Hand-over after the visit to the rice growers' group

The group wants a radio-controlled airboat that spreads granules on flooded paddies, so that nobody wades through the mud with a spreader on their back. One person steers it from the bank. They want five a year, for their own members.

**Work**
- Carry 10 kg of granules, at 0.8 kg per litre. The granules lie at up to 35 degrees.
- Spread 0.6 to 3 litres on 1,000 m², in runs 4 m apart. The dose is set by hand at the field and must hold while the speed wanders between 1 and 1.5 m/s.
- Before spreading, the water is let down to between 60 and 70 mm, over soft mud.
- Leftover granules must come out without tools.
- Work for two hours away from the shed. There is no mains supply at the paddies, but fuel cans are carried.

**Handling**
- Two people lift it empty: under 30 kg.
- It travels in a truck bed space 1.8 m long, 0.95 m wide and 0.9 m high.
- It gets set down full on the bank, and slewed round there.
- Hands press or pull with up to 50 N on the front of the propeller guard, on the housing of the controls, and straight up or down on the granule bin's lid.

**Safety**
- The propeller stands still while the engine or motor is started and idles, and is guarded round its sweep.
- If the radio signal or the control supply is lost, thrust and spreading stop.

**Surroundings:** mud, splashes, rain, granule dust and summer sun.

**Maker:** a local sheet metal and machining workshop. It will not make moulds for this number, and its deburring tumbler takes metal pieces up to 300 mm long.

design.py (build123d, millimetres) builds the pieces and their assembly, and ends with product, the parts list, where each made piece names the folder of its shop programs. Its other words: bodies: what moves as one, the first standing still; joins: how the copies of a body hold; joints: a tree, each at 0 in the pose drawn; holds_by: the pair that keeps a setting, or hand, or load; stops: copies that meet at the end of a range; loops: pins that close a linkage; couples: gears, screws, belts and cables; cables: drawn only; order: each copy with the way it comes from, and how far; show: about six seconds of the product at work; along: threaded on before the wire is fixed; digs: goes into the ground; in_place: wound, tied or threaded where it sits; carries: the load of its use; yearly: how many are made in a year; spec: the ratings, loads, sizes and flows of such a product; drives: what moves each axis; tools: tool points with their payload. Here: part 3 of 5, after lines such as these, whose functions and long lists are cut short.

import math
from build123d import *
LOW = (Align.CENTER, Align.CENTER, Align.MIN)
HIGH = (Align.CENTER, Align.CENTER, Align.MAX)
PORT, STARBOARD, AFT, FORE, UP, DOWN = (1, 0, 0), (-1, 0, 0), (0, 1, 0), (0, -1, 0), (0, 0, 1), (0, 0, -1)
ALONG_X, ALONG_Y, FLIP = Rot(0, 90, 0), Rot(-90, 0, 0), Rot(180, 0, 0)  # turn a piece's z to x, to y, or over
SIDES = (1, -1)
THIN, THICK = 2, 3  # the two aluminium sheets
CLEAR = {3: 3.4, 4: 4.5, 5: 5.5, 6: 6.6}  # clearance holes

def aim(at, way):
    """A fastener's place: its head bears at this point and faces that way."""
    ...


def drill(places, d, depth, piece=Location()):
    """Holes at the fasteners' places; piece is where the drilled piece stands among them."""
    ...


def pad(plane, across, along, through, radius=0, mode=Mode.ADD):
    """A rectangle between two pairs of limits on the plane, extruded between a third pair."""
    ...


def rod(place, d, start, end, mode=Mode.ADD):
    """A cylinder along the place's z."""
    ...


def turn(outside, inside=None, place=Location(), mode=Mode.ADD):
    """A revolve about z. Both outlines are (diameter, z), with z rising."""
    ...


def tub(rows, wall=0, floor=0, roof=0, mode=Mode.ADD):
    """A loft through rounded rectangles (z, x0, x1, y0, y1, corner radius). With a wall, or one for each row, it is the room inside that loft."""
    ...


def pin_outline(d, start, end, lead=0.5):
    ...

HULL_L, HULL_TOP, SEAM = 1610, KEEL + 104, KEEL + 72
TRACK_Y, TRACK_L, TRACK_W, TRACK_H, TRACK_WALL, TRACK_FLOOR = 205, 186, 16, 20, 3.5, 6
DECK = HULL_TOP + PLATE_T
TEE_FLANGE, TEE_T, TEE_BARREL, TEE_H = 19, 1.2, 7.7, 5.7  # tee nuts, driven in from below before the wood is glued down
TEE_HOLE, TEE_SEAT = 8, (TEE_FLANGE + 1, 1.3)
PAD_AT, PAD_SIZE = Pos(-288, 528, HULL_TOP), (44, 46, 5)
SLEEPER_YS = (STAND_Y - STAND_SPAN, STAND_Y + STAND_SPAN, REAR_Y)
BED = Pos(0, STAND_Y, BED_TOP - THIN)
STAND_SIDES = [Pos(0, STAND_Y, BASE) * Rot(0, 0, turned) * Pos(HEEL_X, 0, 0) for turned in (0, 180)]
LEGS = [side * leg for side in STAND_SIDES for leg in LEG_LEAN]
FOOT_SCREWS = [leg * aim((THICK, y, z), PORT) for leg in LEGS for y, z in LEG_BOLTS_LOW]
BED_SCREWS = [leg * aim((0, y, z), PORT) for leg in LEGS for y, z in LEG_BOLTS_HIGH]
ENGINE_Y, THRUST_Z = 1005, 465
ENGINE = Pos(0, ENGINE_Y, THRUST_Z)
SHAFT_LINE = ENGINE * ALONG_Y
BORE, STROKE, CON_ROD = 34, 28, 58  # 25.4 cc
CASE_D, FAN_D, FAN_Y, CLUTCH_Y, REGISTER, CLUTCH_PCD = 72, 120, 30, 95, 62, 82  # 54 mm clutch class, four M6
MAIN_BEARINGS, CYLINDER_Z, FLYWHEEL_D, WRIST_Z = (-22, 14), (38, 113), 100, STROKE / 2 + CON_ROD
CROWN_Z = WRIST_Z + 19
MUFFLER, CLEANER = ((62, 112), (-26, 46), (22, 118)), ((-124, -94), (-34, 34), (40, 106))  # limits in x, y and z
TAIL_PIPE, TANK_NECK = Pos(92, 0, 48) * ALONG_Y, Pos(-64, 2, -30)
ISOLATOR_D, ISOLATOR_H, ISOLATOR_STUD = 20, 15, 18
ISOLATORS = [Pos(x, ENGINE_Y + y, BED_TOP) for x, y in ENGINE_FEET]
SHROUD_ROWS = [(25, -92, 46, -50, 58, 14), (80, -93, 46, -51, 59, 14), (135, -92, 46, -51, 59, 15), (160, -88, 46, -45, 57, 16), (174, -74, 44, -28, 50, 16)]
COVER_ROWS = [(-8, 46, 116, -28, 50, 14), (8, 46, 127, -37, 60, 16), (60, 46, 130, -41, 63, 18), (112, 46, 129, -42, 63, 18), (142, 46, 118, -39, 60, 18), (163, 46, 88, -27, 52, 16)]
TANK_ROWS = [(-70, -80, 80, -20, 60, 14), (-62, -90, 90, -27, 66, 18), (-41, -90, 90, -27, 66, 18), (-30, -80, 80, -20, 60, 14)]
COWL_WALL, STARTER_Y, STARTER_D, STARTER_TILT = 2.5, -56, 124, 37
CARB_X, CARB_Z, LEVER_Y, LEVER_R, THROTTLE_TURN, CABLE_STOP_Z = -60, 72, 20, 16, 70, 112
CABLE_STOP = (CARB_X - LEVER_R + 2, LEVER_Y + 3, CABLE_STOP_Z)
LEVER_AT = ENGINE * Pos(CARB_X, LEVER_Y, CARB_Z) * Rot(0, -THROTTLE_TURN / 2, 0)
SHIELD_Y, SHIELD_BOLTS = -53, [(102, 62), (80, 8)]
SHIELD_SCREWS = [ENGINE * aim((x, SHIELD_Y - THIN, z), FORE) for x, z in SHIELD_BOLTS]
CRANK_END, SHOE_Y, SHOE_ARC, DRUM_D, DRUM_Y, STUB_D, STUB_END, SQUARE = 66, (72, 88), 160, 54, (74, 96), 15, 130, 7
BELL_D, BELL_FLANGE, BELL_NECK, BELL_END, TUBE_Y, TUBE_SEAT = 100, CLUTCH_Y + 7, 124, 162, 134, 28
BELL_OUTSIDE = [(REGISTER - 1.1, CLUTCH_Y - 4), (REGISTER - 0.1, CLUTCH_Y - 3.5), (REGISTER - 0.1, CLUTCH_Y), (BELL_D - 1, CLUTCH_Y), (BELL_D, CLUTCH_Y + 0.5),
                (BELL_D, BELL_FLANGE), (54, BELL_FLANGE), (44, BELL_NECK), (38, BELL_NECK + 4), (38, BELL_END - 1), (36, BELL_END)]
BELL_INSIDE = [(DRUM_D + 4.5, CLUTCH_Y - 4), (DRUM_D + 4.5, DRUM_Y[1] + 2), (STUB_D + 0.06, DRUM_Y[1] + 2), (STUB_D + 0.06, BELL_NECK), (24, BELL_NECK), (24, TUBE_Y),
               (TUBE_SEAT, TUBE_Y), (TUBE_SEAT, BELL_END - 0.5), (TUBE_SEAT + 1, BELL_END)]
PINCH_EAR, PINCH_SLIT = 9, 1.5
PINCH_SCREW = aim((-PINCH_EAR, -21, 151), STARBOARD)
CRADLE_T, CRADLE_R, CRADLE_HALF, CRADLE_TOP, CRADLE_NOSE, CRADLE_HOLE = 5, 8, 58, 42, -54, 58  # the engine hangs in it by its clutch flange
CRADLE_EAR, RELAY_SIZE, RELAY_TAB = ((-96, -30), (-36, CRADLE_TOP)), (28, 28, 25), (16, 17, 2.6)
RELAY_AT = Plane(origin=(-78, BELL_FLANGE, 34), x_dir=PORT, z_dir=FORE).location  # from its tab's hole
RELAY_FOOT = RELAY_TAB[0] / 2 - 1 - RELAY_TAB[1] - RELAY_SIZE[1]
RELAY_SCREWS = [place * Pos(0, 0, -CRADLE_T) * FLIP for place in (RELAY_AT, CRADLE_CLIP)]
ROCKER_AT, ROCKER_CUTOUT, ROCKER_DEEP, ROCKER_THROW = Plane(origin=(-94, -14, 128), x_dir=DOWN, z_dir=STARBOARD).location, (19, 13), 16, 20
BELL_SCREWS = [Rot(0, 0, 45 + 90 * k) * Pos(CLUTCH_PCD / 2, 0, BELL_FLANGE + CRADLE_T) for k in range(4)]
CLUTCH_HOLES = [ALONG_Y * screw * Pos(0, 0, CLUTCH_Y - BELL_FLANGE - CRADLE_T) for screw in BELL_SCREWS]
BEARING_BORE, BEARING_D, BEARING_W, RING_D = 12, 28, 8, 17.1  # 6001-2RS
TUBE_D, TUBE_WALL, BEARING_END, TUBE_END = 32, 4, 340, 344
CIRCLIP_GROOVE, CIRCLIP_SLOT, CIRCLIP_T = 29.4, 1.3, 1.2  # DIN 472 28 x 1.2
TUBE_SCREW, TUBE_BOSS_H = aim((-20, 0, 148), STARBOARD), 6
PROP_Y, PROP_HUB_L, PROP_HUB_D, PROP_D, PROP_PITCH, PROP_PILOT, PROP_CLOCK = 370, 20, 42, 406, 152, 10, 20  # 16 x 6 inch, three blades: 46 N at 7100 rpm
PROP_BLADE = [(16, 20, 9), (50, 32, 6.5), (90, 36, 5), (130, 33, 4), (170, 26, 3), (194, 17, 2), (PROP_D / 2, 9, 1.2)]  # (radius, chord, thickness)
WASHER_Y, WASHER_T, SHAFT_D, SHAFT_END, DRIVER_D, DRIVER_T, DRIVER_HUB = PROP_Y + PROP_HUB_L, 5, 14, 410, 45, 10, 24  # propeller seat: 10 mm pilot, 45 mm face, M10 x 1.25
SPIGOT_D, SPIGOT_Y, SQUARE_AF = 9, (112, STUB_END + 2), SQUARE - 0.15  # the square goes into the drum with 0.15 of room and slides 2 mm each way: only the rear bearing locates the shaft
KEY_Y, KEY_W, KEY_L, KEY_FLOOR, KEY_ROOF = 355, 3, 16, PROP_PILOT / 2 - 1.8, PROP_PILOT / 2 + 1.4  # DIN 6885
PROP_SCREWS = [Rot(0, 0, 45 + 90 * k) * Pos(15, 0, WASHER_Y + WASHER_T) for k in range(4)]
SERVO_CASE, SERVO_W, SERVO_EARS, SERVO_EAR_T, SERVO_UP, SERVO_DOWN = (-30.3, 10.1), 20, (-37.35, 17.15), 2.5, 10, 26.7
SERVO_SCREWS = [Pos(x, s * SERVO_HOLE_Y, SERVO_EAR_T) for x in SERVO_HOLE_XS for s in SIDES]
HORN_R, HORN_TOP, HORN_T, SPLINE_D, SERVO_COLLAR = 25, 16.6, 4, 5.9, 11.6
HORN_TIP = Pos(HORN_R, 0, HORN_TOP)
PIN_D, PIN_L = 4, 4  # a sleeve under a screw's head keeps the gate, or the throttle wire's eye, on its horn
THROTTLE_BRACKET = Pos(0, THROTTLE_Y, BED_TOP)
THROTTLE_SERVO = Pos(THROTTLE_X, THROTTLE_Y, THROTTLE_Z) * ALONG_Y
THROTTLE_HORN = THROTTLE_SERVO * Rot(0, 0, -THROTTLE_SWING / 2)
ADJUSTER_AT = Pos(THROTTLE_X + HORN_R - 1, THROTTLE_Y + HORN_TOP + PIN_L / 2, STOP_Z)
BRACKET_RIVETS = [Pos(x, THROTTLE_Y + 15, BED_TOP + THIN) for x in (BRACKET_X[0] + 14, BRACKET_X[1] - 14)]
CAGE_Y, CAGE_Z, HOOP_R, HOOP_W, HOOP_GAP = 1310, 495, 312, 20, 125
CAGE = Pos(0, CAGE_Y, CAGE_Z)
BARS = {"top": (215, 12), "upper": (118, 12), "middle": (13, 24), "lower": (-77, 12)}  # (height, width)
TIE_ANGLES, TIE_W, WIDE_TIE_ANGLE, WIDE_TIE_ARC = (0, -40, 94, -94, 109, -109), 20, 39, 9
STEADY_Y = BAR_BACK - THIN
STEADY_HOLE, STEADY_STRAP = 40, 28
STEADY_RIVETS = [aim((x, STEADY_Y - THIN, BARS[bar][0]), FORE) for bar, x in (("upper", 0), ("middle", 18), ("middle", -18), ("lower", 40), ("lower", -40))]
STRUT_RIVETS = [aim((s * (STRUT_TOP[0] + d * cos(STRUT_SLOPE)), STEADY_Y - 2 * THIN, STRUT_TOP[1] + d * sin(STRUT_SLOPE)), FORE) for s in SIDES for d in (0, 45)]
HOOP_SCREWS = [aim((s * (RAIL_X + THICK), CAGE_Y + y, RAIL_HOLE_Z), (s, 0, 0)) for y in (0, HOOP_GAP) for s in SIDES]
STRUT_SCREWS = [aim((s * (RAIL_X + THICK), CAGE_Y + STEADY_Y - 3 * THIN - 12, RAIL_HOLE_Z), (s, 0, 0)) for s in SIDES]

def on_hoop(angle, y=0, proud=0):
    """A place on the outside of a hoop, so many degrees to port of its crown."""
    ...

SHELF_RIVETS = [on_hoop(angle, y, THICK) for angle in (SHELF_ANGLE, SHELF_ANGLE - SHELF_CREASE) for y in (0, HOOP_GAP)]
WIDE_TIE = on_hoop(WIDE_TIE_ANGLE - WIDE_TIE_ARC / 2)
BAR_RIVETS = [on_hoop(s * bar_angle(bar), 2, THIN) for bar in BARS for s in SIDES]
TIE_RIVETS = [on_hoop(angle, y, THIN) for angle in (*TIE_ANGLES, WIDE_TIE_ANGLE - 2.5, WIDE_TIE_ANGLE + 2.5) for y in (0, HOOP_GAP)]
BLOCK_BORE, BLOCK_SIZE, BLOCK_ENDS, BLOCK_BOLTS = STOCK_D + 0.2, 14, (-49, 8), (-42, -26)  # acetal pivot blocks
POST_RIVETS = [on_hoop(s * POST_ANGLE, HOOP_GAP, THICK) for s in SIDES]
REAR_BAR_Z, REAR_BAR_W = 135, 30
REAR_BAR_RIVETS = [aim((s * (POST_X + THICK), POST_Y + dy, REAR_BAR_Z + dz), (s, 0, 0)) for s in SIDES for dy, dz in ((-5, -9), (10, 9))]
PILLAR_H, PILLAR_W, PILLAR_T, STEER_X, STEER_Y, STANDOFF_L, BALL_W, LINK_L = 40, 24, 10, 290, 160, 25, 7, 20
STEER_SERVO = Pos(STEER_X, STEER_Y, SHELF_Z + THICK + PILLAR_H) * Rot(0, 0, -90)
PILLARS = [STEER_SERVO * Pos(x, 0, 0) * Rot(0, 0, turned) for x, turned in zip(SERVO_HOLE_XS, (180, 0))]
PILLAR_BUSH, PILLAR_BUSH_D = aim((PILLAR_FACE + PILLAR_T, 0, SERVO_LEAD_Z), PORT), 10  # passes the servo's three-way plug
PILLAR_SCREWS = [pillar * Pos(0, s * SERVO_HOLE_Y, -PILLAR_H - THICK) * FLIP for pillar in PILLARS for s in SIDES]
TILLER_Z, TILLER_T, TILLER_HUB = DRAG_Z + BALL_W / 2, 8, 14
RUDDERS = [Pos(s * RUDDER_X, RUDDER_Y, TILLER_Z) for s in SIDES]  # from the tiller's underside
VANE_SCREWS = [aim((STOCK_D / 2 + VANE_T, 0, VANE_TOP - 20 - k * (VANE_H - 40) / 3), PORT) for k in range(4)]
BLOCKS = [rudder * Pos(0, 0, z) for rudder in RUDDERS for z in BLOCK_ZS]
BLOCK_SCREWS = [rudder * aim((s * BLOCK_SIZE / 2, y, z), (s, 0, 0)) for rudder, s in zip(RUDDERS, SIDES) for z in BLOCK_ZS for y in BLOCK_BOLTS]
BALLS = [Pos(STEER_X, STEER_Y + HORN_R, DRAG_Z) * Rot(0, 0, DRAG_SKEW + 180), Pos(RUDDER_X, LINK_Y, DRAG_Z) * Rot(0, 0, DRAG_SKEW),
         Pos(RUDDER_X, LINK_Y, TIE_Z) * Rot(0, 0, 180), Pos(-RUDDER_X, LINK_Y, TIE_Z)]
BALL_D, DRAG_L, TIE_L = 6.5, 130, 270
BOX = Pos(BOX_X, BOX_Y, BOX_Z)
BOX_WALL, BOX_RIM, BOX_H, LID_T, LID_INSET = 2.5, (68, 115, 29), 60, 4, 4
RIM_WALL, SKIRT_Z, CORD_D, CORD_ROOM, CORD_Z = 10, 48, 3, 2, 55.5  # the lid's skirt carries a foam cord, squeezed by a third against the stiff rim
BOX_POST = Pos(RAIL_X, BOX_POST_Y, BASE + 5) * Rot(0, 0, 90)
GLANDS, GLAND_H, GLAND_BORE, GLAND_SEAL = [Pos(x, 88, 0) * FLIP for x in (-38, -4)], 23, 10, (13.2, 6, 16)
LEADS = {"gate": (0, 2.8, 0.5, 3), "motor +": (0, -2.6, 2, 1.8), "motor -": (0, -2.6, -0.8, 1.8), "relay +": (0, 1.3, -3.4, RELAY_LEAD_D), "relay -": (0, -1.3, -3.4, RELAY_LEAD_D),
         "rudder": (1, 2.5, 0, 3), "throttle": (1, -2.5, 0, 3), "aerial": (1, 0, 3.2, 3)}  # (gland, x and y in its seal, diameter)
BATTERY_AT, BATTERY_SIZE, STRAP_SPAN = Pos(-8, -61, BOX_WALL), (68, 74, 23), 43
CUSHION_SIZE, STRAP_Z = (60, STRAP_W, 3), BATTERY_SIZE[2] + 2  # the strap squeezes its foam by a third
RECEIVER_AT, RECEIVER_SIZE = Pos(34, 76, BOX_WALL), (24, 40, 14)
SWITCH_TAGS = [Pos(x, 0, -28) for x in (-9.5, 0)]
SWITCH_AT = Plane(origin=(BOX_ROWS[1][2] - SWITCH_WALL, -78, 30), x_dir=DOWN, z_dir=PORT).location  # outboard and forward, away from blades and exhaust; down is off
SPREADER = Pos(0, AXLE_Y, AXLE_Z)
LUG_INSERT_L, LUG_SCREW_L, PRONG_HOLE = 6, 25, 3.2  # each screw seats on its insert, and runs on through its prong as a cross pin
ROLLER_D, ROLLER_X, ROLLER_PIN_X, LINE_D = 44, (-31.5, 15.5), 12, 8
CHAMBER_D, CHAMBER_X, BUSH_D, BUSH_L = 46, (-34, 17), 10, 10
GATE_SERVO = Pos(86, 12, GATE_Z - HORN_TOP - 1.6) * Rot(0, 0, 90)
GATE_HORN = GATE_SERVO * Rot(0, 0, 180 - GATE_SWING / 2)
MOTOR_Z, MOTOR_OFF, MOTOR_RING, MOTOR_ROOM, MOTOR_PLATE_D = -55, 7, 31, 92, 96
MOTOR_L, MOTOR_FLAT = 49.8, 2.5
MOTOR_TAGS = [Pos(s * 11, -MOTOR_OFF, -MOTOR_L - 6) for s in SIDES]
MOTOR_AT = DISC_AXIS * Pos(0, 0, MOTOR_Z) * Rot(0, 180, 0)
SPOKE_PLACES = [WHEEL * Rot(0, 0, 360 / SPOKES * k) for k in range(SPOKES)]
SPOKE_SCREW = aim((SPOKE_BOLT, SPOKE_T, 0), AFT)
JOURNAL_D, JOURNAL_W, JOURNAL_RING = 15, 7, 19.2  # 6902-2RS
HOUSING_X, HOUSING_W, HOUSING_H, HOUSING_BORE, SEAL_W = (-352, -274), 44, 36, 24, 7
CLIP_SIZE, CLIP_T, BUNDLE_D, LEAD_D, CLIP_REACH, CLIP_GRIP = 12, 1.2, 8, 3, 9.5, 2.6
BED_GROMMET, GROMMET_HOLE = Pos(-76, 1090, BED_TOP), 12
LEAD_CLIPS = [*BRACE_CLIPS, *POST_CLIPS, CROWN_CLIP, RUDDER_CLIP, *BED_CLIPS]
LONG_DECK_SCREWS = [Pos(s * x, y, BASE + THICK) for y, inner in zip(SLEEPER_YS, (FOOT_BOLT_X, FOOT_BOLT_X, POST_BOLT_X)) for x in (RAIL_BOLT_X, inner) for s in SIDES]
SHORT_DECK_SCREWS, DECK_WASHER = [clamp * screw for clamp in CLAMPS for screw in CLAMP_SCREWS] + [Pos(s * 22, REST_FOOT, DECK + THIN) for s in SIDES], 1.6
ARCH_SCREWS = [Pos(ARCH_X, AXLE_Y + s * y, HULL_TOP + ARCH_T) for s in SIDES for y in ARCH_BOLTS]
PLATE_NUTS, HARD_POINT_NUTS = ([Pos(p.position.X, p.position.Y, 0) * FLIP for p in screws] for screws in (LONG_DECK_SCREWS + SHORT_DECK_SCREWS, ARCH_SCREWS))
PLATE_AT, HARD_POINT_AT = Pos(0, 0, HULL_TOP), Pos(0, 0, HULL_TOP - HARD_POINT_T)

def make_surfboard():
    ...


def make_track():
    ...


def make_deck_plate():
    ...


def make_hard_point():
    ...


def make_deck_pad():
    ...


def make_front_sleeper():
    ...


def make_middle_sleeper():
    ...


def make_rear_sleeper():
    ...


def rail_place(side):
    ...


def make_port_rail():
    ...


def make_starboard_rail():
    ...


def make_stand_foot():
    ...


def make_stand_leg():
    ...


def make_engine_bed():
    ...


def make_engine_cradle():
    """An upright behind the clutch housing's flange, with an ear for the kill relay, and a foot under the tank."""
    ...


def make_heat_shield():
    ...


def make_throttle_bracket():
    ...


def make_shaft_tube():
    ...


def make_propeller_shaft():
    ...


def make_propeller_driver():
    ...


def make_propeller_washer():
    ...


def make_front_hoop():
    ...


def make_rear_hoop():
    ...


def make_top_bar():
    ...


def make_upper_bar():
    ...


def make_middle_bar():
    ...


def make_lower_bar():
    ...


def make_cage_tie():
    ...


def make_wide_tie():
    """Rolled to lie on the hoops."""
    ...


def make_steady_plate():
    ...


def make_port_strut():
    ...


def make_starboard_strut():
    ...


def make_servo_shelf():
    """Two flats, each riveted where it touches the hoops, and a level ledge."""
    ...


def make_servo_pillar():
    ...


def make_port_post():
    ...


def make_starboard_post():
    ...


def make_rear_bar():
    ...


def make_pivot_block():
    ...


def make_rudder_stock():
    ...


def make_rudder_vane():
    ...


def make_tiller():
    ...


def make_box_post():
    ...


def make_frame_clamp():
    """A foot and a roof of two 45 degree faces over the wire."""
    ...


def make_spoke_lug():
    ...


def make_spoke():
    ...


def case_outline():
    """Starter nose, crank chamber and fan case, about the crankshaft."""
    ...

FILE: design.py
def make_crankcase():
    with BuildPart() as case:
        turn(case_outline(), place=ALONG_Y)
        pad(Plane.XY, (-27, 27), (-24, 24), (0, CYLINDER_Z[0]), 6)
        turn([(STARTER_D - 8, STARTER_Y), (STARTER_D - 8, STARTER_Y + 3), (CASE_D - 8, -FAN_Y - 2), (13, -FAN_Y - 2), (13, MAIN_BEARINGS[0]), (BEARING_D, MAIN_BEARINGS[0]), (BEARING_D, -14), (58, -14), (58, 14),
              (BEARING_D, 14), (BEARING_D, -MAIN_BEARINGS[0]), (13, -MAIN_BEARINGS[0]), (13, FAN_Y + 3), (FAN_D - 8, FAN_Y + 3), (FAN_D - 8, CLUTCH_Y - 18), (REGISTER, CLUTCH_Y - 18), (REGISTER, CLUTCH_Y)],
             place=ALONG_Y, mode=Mode.SUBTRACT)
        rod(Location(), BORE + 1, 20, CYLINDER_Z[0], Mode.SUBTRACT)
        pad(Plane.XY, (-30, 30), (FAN_Y + 3, 55), (40, FAN_D), mode=Mode.SUBTRACT)  # the fan blows up into the shroud
        for angle in range(-130, -49, 10):
            pad(Plane(ALONG_Y * Rot(0, 0, angle - 90)), (50, FAN_D), (-2.5, 2.5), (62, 75), mode=Mode.SUBTRACT)  # air inlets
        drill(CLUTCH_HOLES, 6, 16)
    return case.part


def make_cylinder():
    low, top = CYLINDER_Z
    with BuildPart() as cylinder:
        rod(Location(), BORE + 10, low, top)
        pad(Plane.XY, (-27, 27), (-24, 24), (low, low + 5), 6)
        for z in range(low + 10, top, 7):
            pad(Plane.XY, (-34, 34), (-28, 28), (z, z + 2), 10)
        rod(Pos(0, 0, CARB_Z) * ALONG_X, 24, CARB_X + 15, MUFFLER[0][0])
        rod(Location(), BORE, low, CROWN_Z + 3, Mode.SUBTRACT)
        rod(Pos(0, 0, CARB_Z) * ALONG_X, 14, CARB_X + 15, MUFFLER[0][0], Mode.SUBTRACT)
        rod(Location(), 10, CROWN_Z, top, Mode.SUBTRACT)
    return cylinder.part


def make_crankshaft():
    with BuildPart() as crank:
        turn([(BEARING_BORE, -46), (BEARING_BORE, -14), (16, -14), (16, -13), (52, -13), (52, -5)], place=ALONG_Y)
        turn([(52, 5), (52, 13), (16, 13), (16, 14), (BEARING_BORE, 14), (BEARING_BORE, CRANK_END)], place=ALONG_Y)
        rod(Pos(0, 0, STROKE / 2) * ALONG_Y, 10, -6, 6)
    return crank.part


def make_flywheel():
    with BuildPart() as flywheel:
        turn([(FLYWHEEL_D, 36), (FLYWHEEL_D, 52), (44, 52), (44, SHOE_Y[0])], [(BEARING_BORE, 36), (BEARING_BORE, CRANK_END), (20, CRANK_END), (20, SHOE_Y[0])])
        with PolarLocations(FLYWHEEL_D / 2 - 13, 12), Locations((0, 0, 52)):
            Box(22, 2, 18, align=LOW)
    return flywheel.part


def make_clutch_shoe():
    with BuildPart() as shoe:
        with BuildSketch(Plane.XZ), Locations((12, SHOE_Y[0])):
            Rectangle(DRUM_D / 2 - 12, SHOE_Y[1] - SHOE_Y[0], align=Align.MIN)
        revolve(axis=Axis.Z, revolution_arc=SHOE_ARC)
        rod(Rot(0, 0, 25) * Pos(18, 0, 0), 11, SHOE_Y[1], SHOE_Y[1] + 3)  # its pivot bolt's head
    return shoe.part


def make_clutch_drum():
    mouth, back = DRUM_Y
    with BuildPart() as drum:
        turn([(DRUM_D + 3, mouth), (DRUM_D + 3, back), (STUB_D + 4, back), (STUB_D + 4, back + 1.9), (STUB_D, back + 1.9), (STUB_D, BELL_NECK + 0.1), (STUB_D + 4, BELL_NECK + 0.1),
              (STUB_D + 4, BELL_NECK + 1.1), (STUB_D, BELL_NECK + 1.1), (STUB_D, STUB_END)], [(DRUM_D, mouth), (DRUM_D, back - 3), (0, back - 3), (0, STUB_END)])
        pad(Plane.XY, (-SQUARE / 2, SQUARE / 2), (-SQUARE / 2, SQUARE / 2), (SPIGOT_Y[0] - 4, STUB_END), mode=Mode.SUBTRACT)
    return drum.part


def make_clutch_housing():
    y, z = PINCH_SCREW.position.Y, PINCH_SCREW.position.Z
    with BuildPart() as housing:
        turn(BELL_OUTSIDE, BELL_INSIDE)
        pad(Plane.YZ, (y - 6, y + 6), (z - 9, z + 9), (-PINCH_EAR, PINCH_EAR), 3)
        pad(Plane.XY, (-PINCH_SLIT / 2, PINCH_SLIT / 2), (y - 7, 0), (TUBE_Y + 2, BELL_END), mode=Mode.SUBTRACT)
        rod(PINCH_SCREW, 10, 0, 12, Mode.SUBTRACT)
        drill([PINCH_SCREW], 5, 2 * PINCH_EAR + 4)
        drill([PINCH_SCREW], CLEAR[5], PINCH_EAR)
        rod(TUBE_SCREW, 10, 2 - TUBE_BOSS_H, 0)
        drill([TUBE_SCREW], 4, TUBE_BOSS_H + 1)
        drill(BELL_SCREWS, CLEAR[6], CRADLE_T + 8)
    return housing.part


def make_connecting_rod():
    with BuildPart() as link:
        with BuildSketch(Plane.XZ):
            Circle(9)
            with Locations((0, CON_ROD)):
                Circle(7)
            Rectangle(9, CON_ROD, align=(Align.CENTER, Align.MIN))
            Circle(5.03, mode=Mode.SUBTRACT)
            with Locations((0, CON_ROD)):
                Circle(4.03, mode=Mode.SUBTRACT)
        extrude(amount=4.8, both=True)
    return link.part


def make_piston():
    crown = CROWN_Z - WRIST_Z
    with BuildPart() as piston:
        rod(Location(), BORE - 0.08, -14, crown)
        pad(Plane.XY, (-12, 12), (-5, 5), (-14, crown - 5), 2, Mode.SUBTRACT)
        rod(ALONG_Y, 8, -6, 6)
    return piston.part


def make_spark_plug():
    top = CYLINDER_Z[1]
    with BuildPart() as plug:
        turn([(10, CROWN_Z + 3), (10, top), (16, top), (16, top + 12), (11, top + 12), (11, top + 24)])
    return plug.part


def make_plug_boot():
    top = CYLINDER_Z[1]
    with BuildPart() as boot:
        rod(Location(), 36, top + 14, top + 52)
        fillet(boot.edges().group_by(Axis.Z)[-1], 12)
        rod(Location(), 11, top + 14, top + 24, Mode.SUBTRACT)
    return boot.part


def make_ignition_coil():
    with BuildPart() as coil:
        pad(Plane.XY, (-22, 22), (36, 52), (FLYWHEEL_D / 2 + 0.4, 80), 3)
        pad(Plane.XY, (-12, 12), (28, 37), (62, 78))
    return coil.part


def make_engine_switch():
    long, wide = (size / 2 for size in ROCKER_CUTOUT)
    with BuildPart() as case:
        pad(Plane.XY, (-long - 1, long + 1), (-wide - 1, wide + 1), (0, 2), 1)
        pad(Plane.XY, (-long, long), (-wide, wide), (-ROCKER_DEEP, 0))
        pad(Plane.XY, (1.2 - long, long - 1.2), (1.4 - wide, wide - 1.4), (-4, 2), mode=Mode.SUBTRACT)
        rod(ALONG_Y, 2.06, 0.7 - wide, wide - 0.7, Mode.SUBTRACT)
    return case.part


def make_engine_rocker():
    long, wide = (size / 2 for size in ROCKER_CUTOUT)
    with BuildPart() as rocker:
        with BuildSketch(Plane.XZ):
            Polygon((2 - long, -1.5), (long - 2, -1.5), (long - 2.5, 5.5), (0, 4), (2.5 - long, 5.5), align=None)
        extrude(amount=wide - 1.5, both=True)
        rod(ALONG_Y, 2, 0.8 - wide, wide - 0.8)
    return rocker.part


def make_muffler():
    with BuildPart() as muffler:
        pad(Plane.XY, *MUFFLER)
        fillet(muffler.edges(), 10)
        rod(TAIL_PIPE, 14, 40, 68)
        pad(Plane.XY, *[(low + 3, high - 3) for low, high in MUFFLER], 9, Mode.SUBTRACT)
        rod(TAIL_PIPE, 11, 36, 68, Mode.SUBTRACT)
        rod(Pos(0, 0, CARB_Z) * ALONG_X, 14, MUFFLER[0][0], MUFFLER[0][0] + 5, Mode.SUBTRACT)
    return muffler.part


def make_carburettor():
    with BuildPart() as body:
        pad(Plane.XY, (CARB_X - 15, CARB_X + 15), (-18, LEVER_Y - 2), (CARB_Z - 17, CARB_Z + 17), 3)
        rod(Pos(0, 0, CARB_Z) * ALONG_X, 24, CLEANER[0][1], CARB_X)
        pad(Plane.XY, (CARB_X - 15, CARB_X - 10), (8, LEVER_Y - 2), (CARB_Z, CABLE_STOP_Z))
        pad(Plane.XY, (CABLE_STOP[0] - 6, CABLE_STOP[0] + 6), (8, CABLE_STOP[1] + 6), (CABLE_STOP_Z - 4, CABLE_STOP_Z), 2)
        drill([Pos(*CABLE_STOP)], 2, 5)
        rod(Pos(0, 0, CARB_Z) * ALONG_X, 14, CLEANER[0][1], CARB_X + 15, Mode.SUBTRACT)
        rod(Pos(CARB_X, 0, CARB_Z) * ALONG_Y, 5.06, -14, LEVER_Y, Mode.SUBTRACT)
    return body.part


def make_throttle_lever():
    with BuildPart() as lever:
        with BuildSketch(Plane.XZ):
            with Locations((-LEVER_R / 2, 0)):
                SlotCenterToCenter(LEVER_R, 8)
        extrude(amount=1.8)
        rod(ALONG_Y, 5, -33.8, -1)
        rod(Pos(-LEVER_R, 0, 0) * ALONG_Y, 5, -1, 5)
    return lever.part


def make_air_cleaner():
    with BuildPart() as cleaner:
        pad(Plane.YZ, *CLEANER[1:], CLEANER[0], 14)
        fillet(cleaner.faces().sort_by(Axis.X)[0].edges(), 8)
    return cleaner.part


def make_engine_shroud():
    with BuildPart() as shroud:
        tub(SHROUD_ROWS)
        tub(SHROUD_ROWS, COWL_WALL, roof=COWL_WALL, mode=Mode.SUBTRACT)
        turn(case_outline(), place=ALONG_Y, mode=Mode.SUBTRACT)
        with BuildPart(mode=Mode.PRIVATE) as proud:
            tub(SHROUD_ROWS, -1.5)
            pad(Plane.XZ, (-33, 33), (116, 180), (-8, 60), 10, Mode.INTERSECT)
        add(proud.part)
        pad(Plane.XZ, (-30, 30), (112, 180), (-8, 60), 10, Mode.SUBTRACT)  # a well with walls and a raised edge, round the plug's boot
        with Locations(*[(x, -50, 84) for x in range(-34, 19, 8)]):
            Box(4, 12, 34, mode=Mode.SUBTRACT)  # front grille
        with Locations(*[(x, 30, 175) for x in range(-24, 33, 9)], *[(x, -2, 175) for x in (-60, -51, -42)]):
            Box(4, 32, 10, mode=Mode.SUBTRACT)  # top vents
        rod(Pos(0, 0, CARB_Z) * ALONG_X, 25, -100, 50, Mode.SUBTRACT)
        rod(Pos(*CABLE_STOP), 8, 0, 70, Mode.SUBTRACT)
        pad(Plane(ROCKER_AT), (-13, 13), (-10, 10), (-3.5, 0), 3)
        pad(Plane(ROCKER_AT), *[(-size / 2, size / 2) for size in ROCKER_CUTOUT], (-ROCKER_DEEP, 0), mode=Mode.SUBTRACT)
    return shroud.part


def make_muffler_cover():
    with BuildPart() as cover:
        tub(COVER_ROWS)
        for x, z in SHIELD_BOLTS:
            rod(Pos(x, 0, z) * ALONG_Y, 13, SHIELD_Y, -30)
        tub(COVER_ROWS, COWL_WALL, roof=COWL_WALL, mode=Mode.SUBTRACT)
        turn(case_outline(), place=ALONG_Y, mode=Mode.SUBTRACT)
        with Locations(*[(131, y, z) for y in (-8, 30) for z in range(16, 141, 10)]):
            Box(36, 32, 4, mode=Mode.SUBTRACT)  # side louvres
        with Locations(*[(85, -42, z) for z in range(86, 141, 10)]):
            Box(46, 16, 4, mode=Mode.SUBTRACT)  # front louvres
        with Locations(*[(119, -38, z) for z in range(86, 127, 10)]):
            Box(14, 18, 4, mode=Mode.SUBTRACT)  # louvres round the front corner
        with Locations((116, -38, 44), (124, -34, 44)):
            Box(4, 16, 52, mode=Mode.SUBTRACT)  # upright vents under them
        with Locations(*[(x, y, 160) for x in (62, 72, 82, 92, 102) for y in (-8, 30)]):
            Box(4, 32, 28, mode=Mode.SUBTRACT)  # top louvres
        rod(Pos(0, 0, CARB_Z) * ALONG_X, 25, 40, 52, Mode.SUBTRACT)
        rod(TAIL_PIPE, 26, 50, 70, Mode.SUBTRACT)
        drill([aim((x, SHIELD_Y, z), FORE) for x, z in SHIELD_BOLTS], 5, 11)
    return cover.part


def make_recoil_starter():
    rope = Rot(0, 90 + STARTER_TILT, 0) * Pos(0, STARTER_Y - 14, 0)
    with BuildPart() as starter:
        turn([(62, STARTER_Y - 34), (74, STARTER_Y - 31), (STARTER_D - 6, STARTER_Y - 9), (STARTER_D, STARTER_Y - 6), (STARTER_D, STARTER_Y)], place=ALONG_Y)
        rod(rope, 22, 30, 84)
        rod(rope, 15, 84, 104)
        rod(rope * Pos(0, 0, 106) * ALONG_Y, 16, -26, 26)
        turn([(70, STARTER_Y - 28), (STARTER_D - 8, STARTER_Y - 5), (STARTER_D - 8, STARTER_Y)], place=ALONG_Y, mode=Mode.SUBTRACT)
        rod(ALONG_Y, 66, STARTER_Y - 29, STARTER_Y - 8)  # rope reel
        for angle in range(STARTER_TILT + 24, STARTER_TILT + 337, 12):
            pad(Plane(ALONG_Y * Rot(0, 0, angle)), (39, 56), (-2, 2), (STARTER_Y - 34, STARTER_Y - 6), mode=Mode.SUBTRACT)
    return starter.part


def make_fuel_tank():
    with BuildPart() as tank:
        tub(TANK_ROWS)
        rod(TANK_NECK, 26, -20, 14)
        tub(TANK_ROWS, 2, 2, 2, Mode.SUBTRACT)
        rod(TANK_NECK, 22, -20, 14, Mode.SUBTRACT)
        pad(Plane.XY, (-56, 56), (FAN_Y - 2, 65), (-62, TANK_ROWS[-1][0] - 1))  # saddles under the fan case and the crank chamber
        pad(Plane.XY, (-24, 24), (-26, FAN_Y), (-38, TANK_ROWS[-1][0] - 1))
        turn(case_outline(), place=ALONG_Y, mode=Mode.SUBTRACT)
    return tank.part


def make_fuel_cap():
    with BuildPart() as cap:
        rod(TANK_NECK, 34, 3, 18)
        fillet(cap.edges().group_by(Axis.Z)[-1], 2)
        rod(TANK_NECK, 26, 3, 14, Mode.SUBTRACT)
    return cap.part


def make_propeller():
    with BuildPart() as blade:
        for radius, chord, thickness in PROP_BLADE:
            with BuildSketch(Plane.XY.offset(radius)):
                Ellipse(chord / 2, thickness / 2, rotation=-math.degrees(math.atan2(PROP_PITCH, 2 * math.pi * radius)))
        loft()
    with BuildPart(mode=Mode.PRIVATE) as propeller:
        rod(ALONG_Y, PROP_HUB_D, -PROP_HUB_L / 2, PROP_HUB_L / 2)
        with Locations(*[Rot(0, PROP_CLOCK + 120 * k, 0) for k in range(3)]):
            add(blade.part)
        rod(ALONG_Y, PROP_PILOT + 0.05, -PROP_HUB_L, PROP_HUB_L, Mode.SUBTRACT)
        drill([ALONG_Y * screw for screw in PROP_SCREWS], 4.2, WASHER_T + PROP_HUB_L, Pos(0, PROP_Y + PROP_HUB_L / 2, 0))
    return propeller.part


# ================================================================ bought: servos, motor and electrics
def make_servo_case():
    with BuildPart() as case:
        pad(Plane.XY, SERVO_CASE, (-SERVO_W / 2, SERVO_W / 2), (-SERVO_DOWN, SERVO_UP), 1)
        pad(Plane.XY, SERVO_EARS, (-SERVO_W / 2, SERVO_W / 2), (0, SERVO_EAR_T), 1.6)
        rod(Location(), 13, SERVO_UP, SERVO_COLLAR)
        rod(Pos(-8, 0, 0), 10, SERVO_UP, SERVO_COLLAR)
        drill(SERVO_SCREWS, 4.4, SERVO_EAR_T)
        drill([Pos(0, 0, SERVO_COLLAR)], SPLINE_D + 0.1, 4)
    return case.part


def make_servo_output():
    with BuildPart() as output:
        rod(Location(), SPLINE_D, SERVO_COLLAR - 3.9, HORN_TOP - 1.2)
    return output.part


def make_servo_horn():
    with BuildPart() as horn:
        with BuildSketch(Plane.XY.offset(HORN_TOP)):
            Circle(6)
            with Locations((HORN_R / 2, 0)):
                SlotCenterToCenter(HORN_R, 7.5)
        extrude(amount=-HORN_T)
        rod(Location(), 5.4, HORN_TOP, HORN_TOP + 1.2)  # its screw
        rod(Location(), SPLINE_D, 0, HORN_TOP - 1.2, Mode.SUBTRACT)
        drill([HORN_TIP], 3, HORN_T)
    return horn.part


def make_standoff():
    with BuildPart() as standoff:
        hexagon(5.5, 0, STANDOFF_L)
        rod(Location(), 3, -6, 0)
        drill([Pos(0, 0, STANDOFF_L)], 3, 8)
    return standoff.part


def make_link_eye():
    with BuildPart() as eye:
        Cylinder(5, 4)
        rod(ALONG_X, 6.5, 4.5, LINK_L)
        Sphere(BALL_D / 2 + 0.03, mode=Mode.SUBTRACT)
        drill([aim((LINK_L, 0, 0), PORT)], 4, 13)
    return eye.part


def make_link_ball():
    with BuildPart() as ball:
        Sphere(BALL_D / 2)
        Cylinder(2.3, BALL_W)
        Cylinder(1.53, BALL_W, mode=Mode.SUBTRACT)
    return ball.part


def make_cable_adjuster():
    with BuildPart() as adjuster:
        hexagon(8, 0, 10)
        turn(pin_outline(6, -12, 1))
        drill([Pos(0, 0, 10)], 5.2, 8)
        drill([Pos(0, 0, 10)], 2, 23)
    return adjuster.part


def make_gear_motor():
    middle = Pos(0, -MOTOR_OFF, 0)
    with BuildPart() as motor:
        rod(middle, 34.5, -MOTOR_L, -19)
        fillet(motor.edges().group_by(Axis.Z)[0], 2)
        rod(middle, 37, -19, 0)
        rod(middle, 10, -MOTOR_L - 2.5, -MOTOR_L)
        rod(Location(), 12, 0, 6)
        with Locations(*MOTOR_TAGS):
            Box(0.5, 3, 6, align=LOW)
        drill([middle * Rot(0, 0, 30 + 60 * k) * Pos(MOTOR_RING / 2, 0, 0) for k in range(6)], 3, 4)
        rod(Location(), 6.06, -6, 6, Mode.SUBTRACT)
    return motor.part


def make_motor_shaft():
    with BuildPart() as shaft:
        turn(pin_outline(6, -5.9, 21))
        pad(Plane.XY, (-3, 3), (MOTOR_FLAT, 4), (9, 21), mode=Mode.SUBTRACT)
    return shaft.part


def make_battery():
    with BuildPart() as pack:
        Box(*BATTERY_SIZE, align=LOW)
        fillet(pack.edges().filter_by(Axis.Y), 6)
    return pack.part


def make_receiver():
    with BuildPart() as receiver:
        Box(*RECEIVER_SIZE, align=LOW)
        fillet(receiver.edges().filter_by(Axis.Z), 2)
    return receiver.part


def make_kill_relay():
    (wide, high, deep), (tab, _, t) = RELAY_SIZE, RELAY_TAB
    with BuildPart() as relay:
        pad(Plane.XY, (-wide / 2, wide / 2), (RELAY_FOOT, RELAY_FOOT + high), (0, deep), 2)
        pad(Plane.XY, (-tab / 2, tab / 2), (RELAY_FOOT, tab / 2 - 1), (0, t), 4)
        drill([Pos(0, 0, t)], CLEAR[4], t)
    return relay.part


def make_switch_body():
    with BuildPart() as body:
        Box(29, 17.5, 20, align=HIGH)
        turn(pin_outline(12, -1, 12, 0.8))
        with Locations(*SWITCH_TAGS):
            Box(0.8, 6.3, 8, align=LOW)
        rod(Location(), 8.7, 3, 12, Mode.SUBTRACT)
    return body.part


def make_switch_lever():
    with BuildPart() as lever:
        Sphere(4.3)
        Cone(2, 3, 18.5, align=LOW)
        with Locations((0, 0, 18.5)):
            Sphere(3)
    return lever.part


def make_cable_gland():
    with BuildPart() as gland:
        rod(Location(), 18, 1, GLAND_H)
        fillet(gland.edges().group_by(Axis.Z)[-1], 3)
        hexagon(19, 1, 5.5)
        hexagon(19, 6.5, 14.5)
        turn(pin_outline(16, -8, 2, 0.7))
        rod(Location(), GLAND_BORE, -8, GLAND_H, Mode.SUBTRACT)
        rod(Location(), *GLAND_SEAL, Mode.SUBTRACT)
    return gland.part


def make_battery_cushion():
    with BuildPart() as foam:
        Box(*CUSHION_SIZE, align=LOW)
    return foam.part


def make_bundle_clip():
    with BuildPart() as clip:
        pad(Plane.XY, (-CLIP_SIZE / 2, CLIP_SIZE / 2), (-CLIP_SIZE / 2, CLIP_SIZE / 2), (0, CLIP_T), 1.5)
        eye = Pos(0, 0, CLIP_T + BUNDLE_D / 2) * ALONG_X
        rod(eye, BUNDLE_D + 2, -3, 3)
        rod(eye, BUNDLE_D - 0.1, -3, 3, Mode.SUBTRACT)
    return clip.part


def make_lead_clip():
    """A P-clip about its screw; the lead runs along y."""
    with BuildPart() as clip:
        pad(Plane.XY, (-CLIP_REACH, 5), (-5, 5), (0, CLIP_GRIP))
        fillet(clip.edges().filter_by(Axis.Z).group_by(Axis.X)[-1], 4)
        eye = Pos(-CLIP_REACH, 0, CLIP_T + LEAD_D / 2) * ALONG_Y
        rod(eye, LEAD_D + 2 * CLIP_T, -5, 5)
        rod(eye, LEAD_D, -5, 5, Mode.SUBTRACT)
        drill([Pos(0, 0, CLIP_GRIP)], 4.4, CLIP_GRIP)
    return clip.part


def make_lid_seal():
    x, y, radius = (size - RIM_WALL - CORD_ROOM + CORD_D / 2 for size in BOX_RIM)
    with BuildSketch() as path:
        RectangleRounded(2 * x, 2 * y, radius)
    with BuildPart() as seal:
        with BuildSketch(Plane(origin=path.wire() @ 0, z_dir=path.wire() % 0)):
            Circle(CORD_D / 2)
        sweep(path=path.wire())
    return seal.part


def gland_seal(k):
    with BuildPart() as seal:
        rod(Location(), *GLAND_SEAL)
        for gland, x, y, d in LEADS.values():
            if gland == k:
                rod(Pos(x, y, 0), d, 0, GLAND_H, Mode.SUBTRACT)
    return seal.part


# ================================================================ bought: standard parts
HEADS = {"ISO4762": {3: (5.5, 3), 4: (7, 4), 5: (8.5, 5), 6: (10, 6)}, "ISO7380": {5: (9.5, 2.75), 6: (10.5, 3.3)}, "ISO7045": {3: (5.6, 2.4), 4: (8, 3.1)},
         "TAPPING": {2.9: (5.5, 2.4), 3.5: (6.6, 2.9)}, "ISO4017": {5: (8, 3.5)}}  # (across, high)
LOCK_NUTS = {3: (5.5, 2.4, 4), 4: (7, 3.2, 5), 5: (8, 4.7, 6.2), 6: (10, 5.2, 7), 10: (16, 8.4, 11.4)}  # ISO 10511: (flats, hexagon, high)


def hexagon(flats, start, end, mode=Mode.ADD):
    with BuildSketch(Plane.XY.offset(start)) as outline:
        RegularPolygon(flats / 2, 6, major_radius=False)
    extrude(outline.sketch, amount=end - start, mode=mode)


def screw(kind, d, length):
    with BuildPart() as bolt:
        if kind == "ISO10642":
            turn([(0.76 * d, -length), (d, 0.12 * d - length), (d, -0.62 * d), (2.24 * d, 0)])
            hexagon(0.6 * d, -0.4 * d, 0, Mode.SUBTRACT)
        elif kind == "ISO4026":
            turn(pin_outline(d, -length, 0, 0.15 * d))
            hexagon(d / 2, -d / 2, 0, Mode.SUBTRACT)
        else:
            across, high = HEADS[kind][d]
            if kind == "ISO4017":
                hexagon(across, 0, high)
            else:
                Cylinder(across / 2, high, align=LOW)
                fillet(bolt.edges().group_by(Axis.Z)[-1], {"ISO4762": 0.1, "ISO7380": 0.8}.get(kind, 0.5) * high)
                hexagon((0.8 if kind == "ISO4762" else 0.6) * d, 0.4 * high, high, Mode.SUBTRACT)
            tip, point = (0.3 * d, 0.8 * d) if kind == "TAPPING" else (0.76 * d, 0.12 * d)
            turn([(tip, -length), (d, point - length), (d, 0)])
    return bolt.part


def nut(d, flats=None, high=None):
    """A lock nut, or a plain one of the given sizes."""
    flats, body, high = (flats, high, high) if flats else LOCK_NUTS[d]
    with BuildPart() as blank:
        hexagon(flats, 0, body)
        rod(Location(), 0.95 * flats, 0, high)
        rod(Location(), d, 0, high, Mode.SUBTRACT)
    return blank.part


def behind(places, grip):
    """The nuts' places for screws through this grip."""
    return [place * Pos(0, 0, -grip) * FLIP for place in places]


def ring(bore, outside, start, end):
    with BuildPart() as sleeve:
        turn([(outside, start), (outside, end)], bore and [(bore, start), (bore, end)])
    return sleeve.part


def make_tee_nut():
    with BuildPart() as tee:  # its four prongs, sunk in the wood so that it cannot turn, are left off
        turn([(TEE_BARREL, TEE_T - TEE_H), (TEE_BARREL, 0), (TEE_FLANGE, 0), (TEE_FLANGE, TEE_T)], [(6, TEE_T - TEE_H), (6, TEE_T)])
    return tee.part


def thumb_screw(length):
    with BuildPart() as bolt:
        turn([(3.2, -length), (4, 0.4 - length), (4, 0), (8, 0), (8, 6), *pin_outline(16, 6, 9.5, 0.4)])
        with Locations((0, 0, 8)), PolarLocations(8, 24):
            Box(0.6, 0.6, 4, rotation=(0, 0, 45), mode=Mode.SUBTRACT)
    return bolt.part


def make_driver_key():
    with BuildPart() as key:
        with BuildSketch():
            SlotOverall(KEY_L, KEY_W)
        extrude(amount=KEY_W)
    return key.part


def blind_rivet(grip):
    with BuildPart() as rivet:
        turn([(3.6, -grip - 5.5), (4.3, -grip - 4), (5.8, -grip - 1.6), (5.6, -grip), (4, -grip), (4, 0), (8.4, 0), (8.4, 0.6), (5.4, 1.4), (2.4, 1.7)])
        drill([Pos(0, 0, 1.7)], 2.4, 1.2)
    return rivet.part


def spring_pin(d, length):
    with BuildPart() as pin:
        turn(pin_outline(d, -length / 2, length / 2, 0.1 * d), [(0.6 * d, -length / 2), (0.6 * d, length / 2)])
        Box(0.12 * d, d, length, align=(Align.CENTER, Align.MAX, Align.CENTER), mode=Mode.SUBTRACT)
    return pin.part


def make_circlip():
    outer, wide, lug, gap = CIRCLIP_GROOVE / 2, 2.9, 4.8, 5.4
    with BuildPart() as clip:
        with BuildSketch():
            Circle(outer)
            with Locations((0, -0.2 * wide)):
                Circle(outer - 0.8 * wide, mode=Mode.SUBTRACT)
            with Locations((0, -outer)):
                Rectangle(gap + 8, 2 * lug + 1)
            Circle(outer, mode=Mode.INTERSECT)
            Rectangle(gap, 2 * outer, align=(Align.CENTER, Align.MAX), mode=Mode.SUBTRACT)
            with Locations(*[(s * (gap / 2 + 2), lug - outer - 1.4) for s in SIDES]):
                Circle(1, mode=Mode.SUBTRACT)
        extrude(amount=CIRCLIP_T)
    return clip.part


def shaft_seal(bore, outside):
    with BuildPart() as seal:
        turn([(outside - 0.6, 0), (outside, 0.7), (outside, SEAL_W)],
             [(bore + 3, 0), (bore + 3, 2), (bore, 5), (bore + 3, 6.6), (bore + 4.4, 6.6), (bore + 4.4, 2), (outside - 2.8, 2), (outside - 2.8, SEAL_W)])
    return seal.part


def grommet(hole, bore, panel, lip):
    with BuildPart() as rubber:
        turn([(hole + 2 * lip, -panel - 2.2), (hole + 2 * lip, -panel), (hole, -panel), (hole, 0), (hole + 2 * lip, 0), (hole + 2 * lip, 2.2)], [(bore, -panel - 2.2), (bore, 2.2)])
    return rubber.part


def make_cable_bush():
    with BuildPart() as bush:
        turn([(PILLAR_BUSH_D - 1, -PILLAR_T), (PILLAR_BUSH_D + 0.4, 1 - PILLAR_T), (PILLAR_BUSH_D + 0.4, 0), (PILLAR_BUSH_D + 3, 0), (PILLAR_BUSH_D + 3, 1.5)], [(4, -PILLAR_T), (4, 1.5)])
    return bush.part


def make_flanged_bush():
    with BuildPart() as bush:
        turn([(BUSH_D - 1, 1 - BUSH_L), (BUSH_D, 1.8 - BUSH_L), (BUSH_D, 0), (15, 0), (15, 1)], [(LINE_D + 0.06, 1 - BUSH_L), (LINE_D + 0.06, 1)])
    return bush.part


def make_buffer_stud():
    with BuildPart() as stud:
        turn([(4.6, -ISOLATOR_STUD), (6, 0.7 - ISOLATOR_STUD), (6, 0), (ISOLATOR_D - 0.6, 0), (ISOLATOR_D - 0.6, 2)])
    return stud.part


# ================================================================ assembly
STEER_HORN = CAGE * STEER_SERVO * Rot(0, 0, 180)
SERVOS = [CAGE * STEER_SERVO, THROTTLE_SERVO, SPREADER * GATE_SERVO]
HORNS = [STEER_HORN, THROTTLE_HORN, SPREADER * GATE_HORN]
MOTOR = SPREADER * MOTOR_AT
SWITCH = BOX * SWITCH_AT
LINK_BOLTS = [CAGE * ball * Pos(0, 0, BALL_W / 2) for ball in (BALLS[0], BALLS[2], BALLS[3])]
RODS = [CAGE * a * aim((((b.position - a.position).length + length) / 2, 0, 0), PORT) for a, b, length in ((*BALLS[:2], DRAG_L), (*BALLS[2:], TIE_L))]
REAR_BEARING = SHAFT_LINE * Pos(0, 0, BEARING_END - BEARING_W)
STAND_SCREWS = FOOT_SCREWS + BED_SCREWS
TEE_NUTS = [panel * place * Pos(0, 0, -TEE_SEAT[1]) for panel, places in ((PLATE_AT, PLATE_NUTS), (HARD_POINT_AT, HARD_POINT_NUTS)) for place in places]
CLIP_SCREWS = [clip * Pos(0, 0, CLIP_GRIP) for clip in LEAD_CLIPS]
CLIP_NUTS = behind(CLIP_SCREWS[:2], CLIP_GRIP + THIN) + behind(CLIP_SCREWS[2:-2], CLIP_GRIP + THICK) + behind(CLIP_SCREWS[-2:], CLIP_GRIP + THIN)
RELAY_NUTS = behind(RELAY_SCREWS[:1], CRADLE_T + RELAY_TAB[2]) + behind(RELAY_SCREWS[1:], CRADLE_T + CLIP_GRIP)
SPOKE_SCREWS = [place * SPOKE_SCREW for place in SPOKE_PLACES]

if __name__ == "__main__":
    tee_nut, foot, leg, tie, pillar, block = make_tee_nut(), make_stand_foot(), make_stand_leg(), make_cage_tie(), make_servo_pillar(), make_pivot_block()
    stock, vane, tiller, clamp, lug, spoke = make_rudder_stock(), make_rudder_vane(), make_tiller(), make_frame_clamp(), make_spoke_lug(), make_spoke()
    servo, output, horn, eye, ball, gland, bush, stud = make_servo_case(), make_servo_output(), make_servo_horn(), make_link_eye(), make_link_ball(), make_cable_gland(), make_flanged_bush(), make_buffer_stud()
    rubber, inner, outer = ring(0, ISOLATOR_D, 2, ISOLATOR_H - 2), ring(BEARING_BORE, RING_D, 0, BEARING_W), ring(RING_D + 0.1, BEARING_D, 0, BEARING_W)
    rivet_4, rivet_5, rivet_6 = blind_rivet(4), blind_rivet(5), blind_rivet(6)
    m6x25, m6x20, m6x14, m6x8, m5x16, m5x14 = screw("ISO4762", 6, 25), screw("ISO7380", 6, 20), screw("ISO7380", 6, 14), screw("ISO7380", 6, 8), screw("ISO7380", 5, 16), screw("ISO4017", 5, 14)
    m5x12, m4x25, m3x25, m4x10, m4x16_sunk = screw("ISO7380", 5, 12), screw("ISO4762", 4, 25), screw("ISO7045", 3, LUG_SCREW_L), screw("ISO7045", 4, 10), screw("ISO10642", 4, 16)
    m4x35, pin_screw, m3x6, m3x8, m3x10 = screw("ISO4762", 4, 35), screw("ISO4762", 3, 8), screw("ISO7045", 3, 6), screw("ISO7045", 3, 8), screw("ISO7045", 3, 10)
    short_29, long_29, short_35, long_35 = screw("TAPPING", 2.9, 9.5), screw("TAPPING", 2.9, 13), screw("TAPPING", 3.5, 9.5), screw("TAPPING", 3.5, 13)
    m3_nut, m4_nut, m5_nut, m6_nut, gland_nut, brass = nut(3), nut(4), nut(5), nut(6), nut(16, 22, 5), ring(4, 5, -8, 0)
    washer, rod_nut, gland_ring, sleeve = ring(6.4, 12, 0, DECK_WASHER), nut(4, 7, 3.2), ring(16, 19, -0.2, 1), ring(3.1, PIN_D, 0, PIN_L)
    large_clip, small_clip, clip_screw, door_screw, shoe = make_bundle_clip(), make_lead_clip(), screw("ISO7045", 4, 12), thumb_screw(10), make_clutch_shoe()
    pin_2x14, pin_3x18, lead_grommet, m4x16, m3_brass = spring_pin(2, 14), spring_pin(3, 18), grommet(GROMMET_HOLE, 8, THIN, 2), screw("ISO7045", 4, 16), ring(3, 4, -LUG_INSERT_L, 0)
    wheel_inner, wheel_outer = ring(JOURNAL_D, JOURNAL_RING, 0, JOURNAL_W), ring(JOURNAL_RING + 0.1, BEARING_D, 0, JOURNAL_W)
    assembly = Compound(children=[
        Location() * make_surfboard(),  # Surfboard-1
        Pos(0, TRACK_Y, HULL_TOP) * Rot(0, 0, 90) * make_track(),  # Track-1
        HARD_POINT_AT * make_hard_point(),  # Hard point-1

        PLATE_AT * make_deck_plate(),  # Deck plate-1
        *[place * tee_nut for place in TEE_NUTS],  # Tee nut
        PAD_AT * make_deck_pad(),  # Deck pad-1
        Pos(0, SLEEPER_YS[0], DECK) * make_front_sleeper(),  # Front sleeper-1
        Pos(0, SLEEPER_YS[1], DECK) * make_middle_sleeper(),  # Middle sleeper-1
        Pos(0, SLEEPER_YS[2], DECK) * make_rear_sleeper(),  # Rear sleeper-1
        rail_place(1) * make_port_rail(),  # Port rail-1
        rail_place(-1) * make_starboard_rail(),  # Starboard rail-1
        *[place * m6x14 for place in LONG_DECK_SCREWS],  # Sleeper screw
        *[place * washer for place in SHORT_DECK_SCREWS + ARCH_SCREWS],  # Deck washer
        *[place * Pos(0, 0, DECK_WASHER) * m6x8 for place in SHORT_DECK_SCREWS],  # Deck screw
        *[place * Pos(0, 0, DECK_WASHER) * m6x20 for place in ARCH_SCREWS],  # Bracket screw
        *[place * foot for place in STAND_SIDES],  # Stand foot
        *[place * leg for place in LEGS],  # Stand leg
        BED * make_engine_bed(),  # Engine bed-1
        *[place * m5x16 for place in STAND_SCREWS],  # Stand screw
        *[place * m5_nut for place in behind(FOOT_SCREWS, 2 * THICK) + behind(BED_SCREWS, THICK + THIN)],  # Stand nut
        *[place * stud for place in ISOLATORS],  # Isolator foot
        *[place * rubber for place in ISOLATORS],  # Isolator rubber
        *[place * Pos(0, 0, ISOLATOR_H) * FLIP * stud for place in ISOLATORS],  # Isolator head
        *[place * m6_nut for place in behind(ISOLATORS, THIN)],  # Isolator nut
        ENGINE * make_engine_cradle(),  # Engine cradle-1
        *[place * Pos(0, 0, ISOLATOR_H + CRADLE_T) * m6_nut for place in ISOLATORS],  # Cradle nut
        ENGINE * make_crankcase(),  # Crankcase-1
        ENGINE * make_cylinder(),  # Cylinder-1
        ENGINE * make_crankshaft(),  # Crankshaft-1
        *[SHAFT_LINE * Pos(0, 0, y) * inner for y in MAIN_BEARINGS],  # Main bearing inner ring
        *[SHAFT_LINE * Pos(0, 0, y) * outer for y in MAIN_BEARINGS],  # Main bearing outer ring
        SHAFT_LINE * make_flywheel(),  # Flywheel-1
        *[SHAFT_LINE * Rot(0, 0, turned) * shoe for turned in (0, 180)],  # Clutch shoe
        ENGINE * Pos(0, 0, STROKE / 2) * make_connecting_rod(),  # Connecting rod-1
        ENGINE * Pos(0, 0, WRIST_Z) * make_piston(),  # Piston-1
        ENGINE * make_spark_plug(),  # Spark plug-1
        ENGINE * make_plug_boot(),  # Plug boot-1
        ENGINE * make_ignition_coil(),  # Ignition coil-1
        ENGINE * make_muffler(),  # Muffler-1
        ENGINE * make_carburettor(),  # Carburettor-1
        LEVER_AT * make_throttle_lever(),  # Throttle lever-1
        ENGINE * make_air_cleaner(),  # Air cleaner-1
        ENGINE * make_engine_shroud(),  # Engine shroud-1
        ENGINE * make_muffler_cover(),  # Muffler cover-1
        ENGINE * make_recoil_starter(),  # Recoil starter-1
        ENGINE * make_fuel_tank(),  # Fuel tank-1
        ENGINE * make_fuel_cap(),  # Fuel cap-1
        ENGINE * ROCKER_AT * make_engine_switch(),  # Engine switch-1
        ENGINE * ROCKER_AT * Rot(0, ROCKER_THROW / 2, 0) * make_engine_rocker(),  # Engine rocker-1
        ENGINE * RELAY_AT * make_kill_relay(),  # Kill relay-1
        *[ENGINE * place * m4x16 for place in RELAY_SCREWS],  # Relay screw
        *[ENGINE * place * m4_nut for place in RELAY_NUTS],  # Relay nut
        ENGINE * Pos(0, SHIELD_Y, 0) * make_heat_shield(),  # Heat shield-1
        *[place * m5x12 for place in SHIELD_SCREWS],  # Shield screw
        SHAFT_LINE * make_clutch_drum(),  # Clutch drum-1
        SHAFT_LINE * make_propeller_shaft(),  # Propeller shaft-1
        SHAFT_LINE * make_clutch_housing(),  # Clutch housing-1
        SHAFT_LINE * PINCH_SCREW * screw("ISO4762", 5, 20),  # Pinch screw-1
        SHAFT_LINE * make_shaft_tube(),  # Shaft tube-1
        *[SHAFT_LINE * place * m6x25 for place in BELL_SCREWS],  # Bell screw
        SHAFT_LINE * TUBE_SCREW * m4x10,  # Tube screw-1
        REAR_BEARING * inner,  # Bearing inner ring-1
        REAR_BEARING * outer,  # Bearing outer ring-1
        SHAFT_LINE * Pos(0, 0, BEARING_END) * make_circlip(),  # Circlip-1
        SHAFT_LINE * make_propeller_driver(),  # Propeller driver-1
        SHAFT_LINE * Plane(origin=(KEY_FLOOR, 0, KEY_Y), x_dir=UP, z_dir=PORT).location * make_driver_key(),  # Driver key-1
        ENGINE * Pos(0, PROP_Y + PROP_HUB_L / 2, 0) * make_propeller(),  # Propeller-1
        SHAFT_LINE * make_propeller_washer(),  # Propeller washer-1
        SHAFT_LINE * Pos(0, 0, WASHER_Y + WASHER_T) * nut(10),  # Propeller nut-1
        *[SHAFT_LINE * place * m4x35 for place in PROP_SCREWS],  # Propeller screw
        THROTTLE_BRACKET * make_throttle_bracket(),  # Throttle bracket-1
        *[place * rivet_4 for place in BRACKET_RIVETS],  # Bracket rivet
        *[place * servo for place in SERVOS],  # Servo case
        *[place * output for place in HORNS],  # Servo output
        *[place * horn for place in HORNS],  # Servo horn
        *[place * m4x10 for place in [frame * hole for frame in SERVOS[:2] for hole in SERVO_SCREWS]],  # Servo screw
        *[THROTTLE_SERVO * place * m4_nut for place in behind(SERVO_SCREWS, SERVO_EAR_T + THIN)],  # Servo nut
        *[place * HORN_TIP * sleeve for place in HORNS[1:]],  # Horn sleeve
        *[place * HORN_TIP * Pos(0, 0, PIN_L) * pin_screw for place in HORNS[1:]],  # Horn pin
        ADJUSTER_AT * make_cable_adjuster(),  # Cable adjuster-1
        ADJUSTER_AT * Pos(0, 0, -THIN) * FLIP * m6_nut,  # Adjuster nut-1
        CAGE * make_front_hoop(),  # Front hoop-1
        CAGE * Pos(0, HOOP_GAP, 0) * make_rear_hoop(),  # Rear hoop-1
        CAGE * Pos(0, 0, BARS["top"][0]) * make_top_bar(),  # Top bar-1
        CAGE * Pos(0, 0, BARS["upper"][0]) * make_upper_bar(),  # Upper bar-1
        CAGE * Pos(0, 0, BARS["middle"][0]) * make_middle_bar(),  # Middle bar-1
        CAGE * Pos(0, 0, BARS["lower"][0]) * make_lower_bar(),  # Lower bar-1
        *[CAGE * on_hoop(angle) * tie for angle in TIE_ANGLES],  # Cage tie
        CAGE * WIDE_TIE * make_wide_tie(),  # Wide tie-1
        CAGE * make_servo_shelf(),  # Servo shelf-1
        *[CAGE * place * rivet_5 for place in BAR_RIVETS + TIE_RIVETS],  # Hoop rivet
        *[CAGE * place * rivet_6 for place in SHELF_RIVETS],  # Ledge rivet
        CAGE * make_steady_plate(),  # Steady plate-1
        CAGE * aim((0, STEADY_Y, THRUST_Z - CAGE_Z), AFT) * grommet(STEADY_HOLE, TUBE_D, THIN, 4),  # Steady grommet-1
        CAGE * make_port_strut(),  # Port strut-1
        CAGE * make_starboard_strut(),  # Starboard strut-1
        *[CAGE * place * rivet_4 for place in STEADY_RIVETS + STRUT_RIVETS],  # Steady rivet
        *[place * m5x16 for place in HOOP_SCREWS + STRUT_SCREWS],  # Cage screw
        *[place * m5_nut for place in behind(HOOP_SCREWS, 2 * THICK) + behind(STRUT_SCREWS, THICK + THIN)],  # Cage nut
        CAGE * make_port_post(),  # Port post-1
        CAGE * make_starboard_post(),  # Starboard post-1
        *[CAGE * place * rivet_6 for place in POST_RIVETS],  # Post rivet
        CAGE * Pos(0, 0, REAR_BAR_Z) * make_rear_bar(),  # Rear bar-1
        *[CAGE * place * rivet_5 for place in REAR_BAR_RIVETS],  # Rear bar rivet
        *[CAGE * place * block for place in BLOCKS],  # Pivot block
        *[CAGE * place * m4x25 for place in BLOCK_SCREWS],  # Block screw
        *[CAGE * place * m4_nut for place in behind(BLOCK_SCREWS, BLOCK_SIZE + THICK)],  # Block nut
        *[CAGE * place * stock for place in RUDDERS],  # Rudder stock
        *[CAGE * place * vane for place in RUDDERS],  # Rudder vane
        *[CAGE * place * hole * m3x8 for place in RUDDERS for hole in VANE_SCREWS],  # Vane screw
        *[CAGE * place * tiller for place in RUDDERS],  # Tiller
        *[CAGE * place * Pos(0, 0, TILLER_T / 2) * ALONG_X * pin_2x14 for place in RUDDERS],  # Tiller pin
        *[CAGE * place * pillar for place in PILLARS],  # Servo pillar
        *[CAGE * place * m4x10 for place in PILLAR_SCREWS],  # Pillar screw
        CAGE * PILLARS[1] * PILLAR_BUSH * make_cable_bush(),  # Cable bush-1
        STEER_HORN * HORN_TIP * make_standoff(),  # Standoff-1
        *[CAGE * place * eye for place in BALLS],  # Link eye
        *[CAGE * place * ball for place in BALLS],  # Link ball
        RODS[0] * ring(0, 4, -DRAG_L, 0),  # Drag rod-1
        RODS[1] * ring(0, 4, -TIE_L, 0),  # Tie rod-1
        *[CAGE * place * aim((LINK_L, 0, 0), PORT) * rod_nut for place in BALLS],  # Rod nut
        LINK_BOLTS[0] * screw("ISO4762", 3, 12),  # Horn bolt-1
        LINK_BOLTS[1] * screw("ISO4762", 3, 30),  # Port link bolt-1
        LINK_BOLTS[2] * screw("ISO4762", 3, 20),  # Starboard link bolt-1
        *[place * m3_nut for place in behind(LINK_BOLTS[1:2], 2 * BALL_W + TILLER_T) + behind(LINK_BOLTS[2:], BALL_W + TILLER_T)],  # Link nut
        BOX_POST * make_box_post(),  # Box post-1
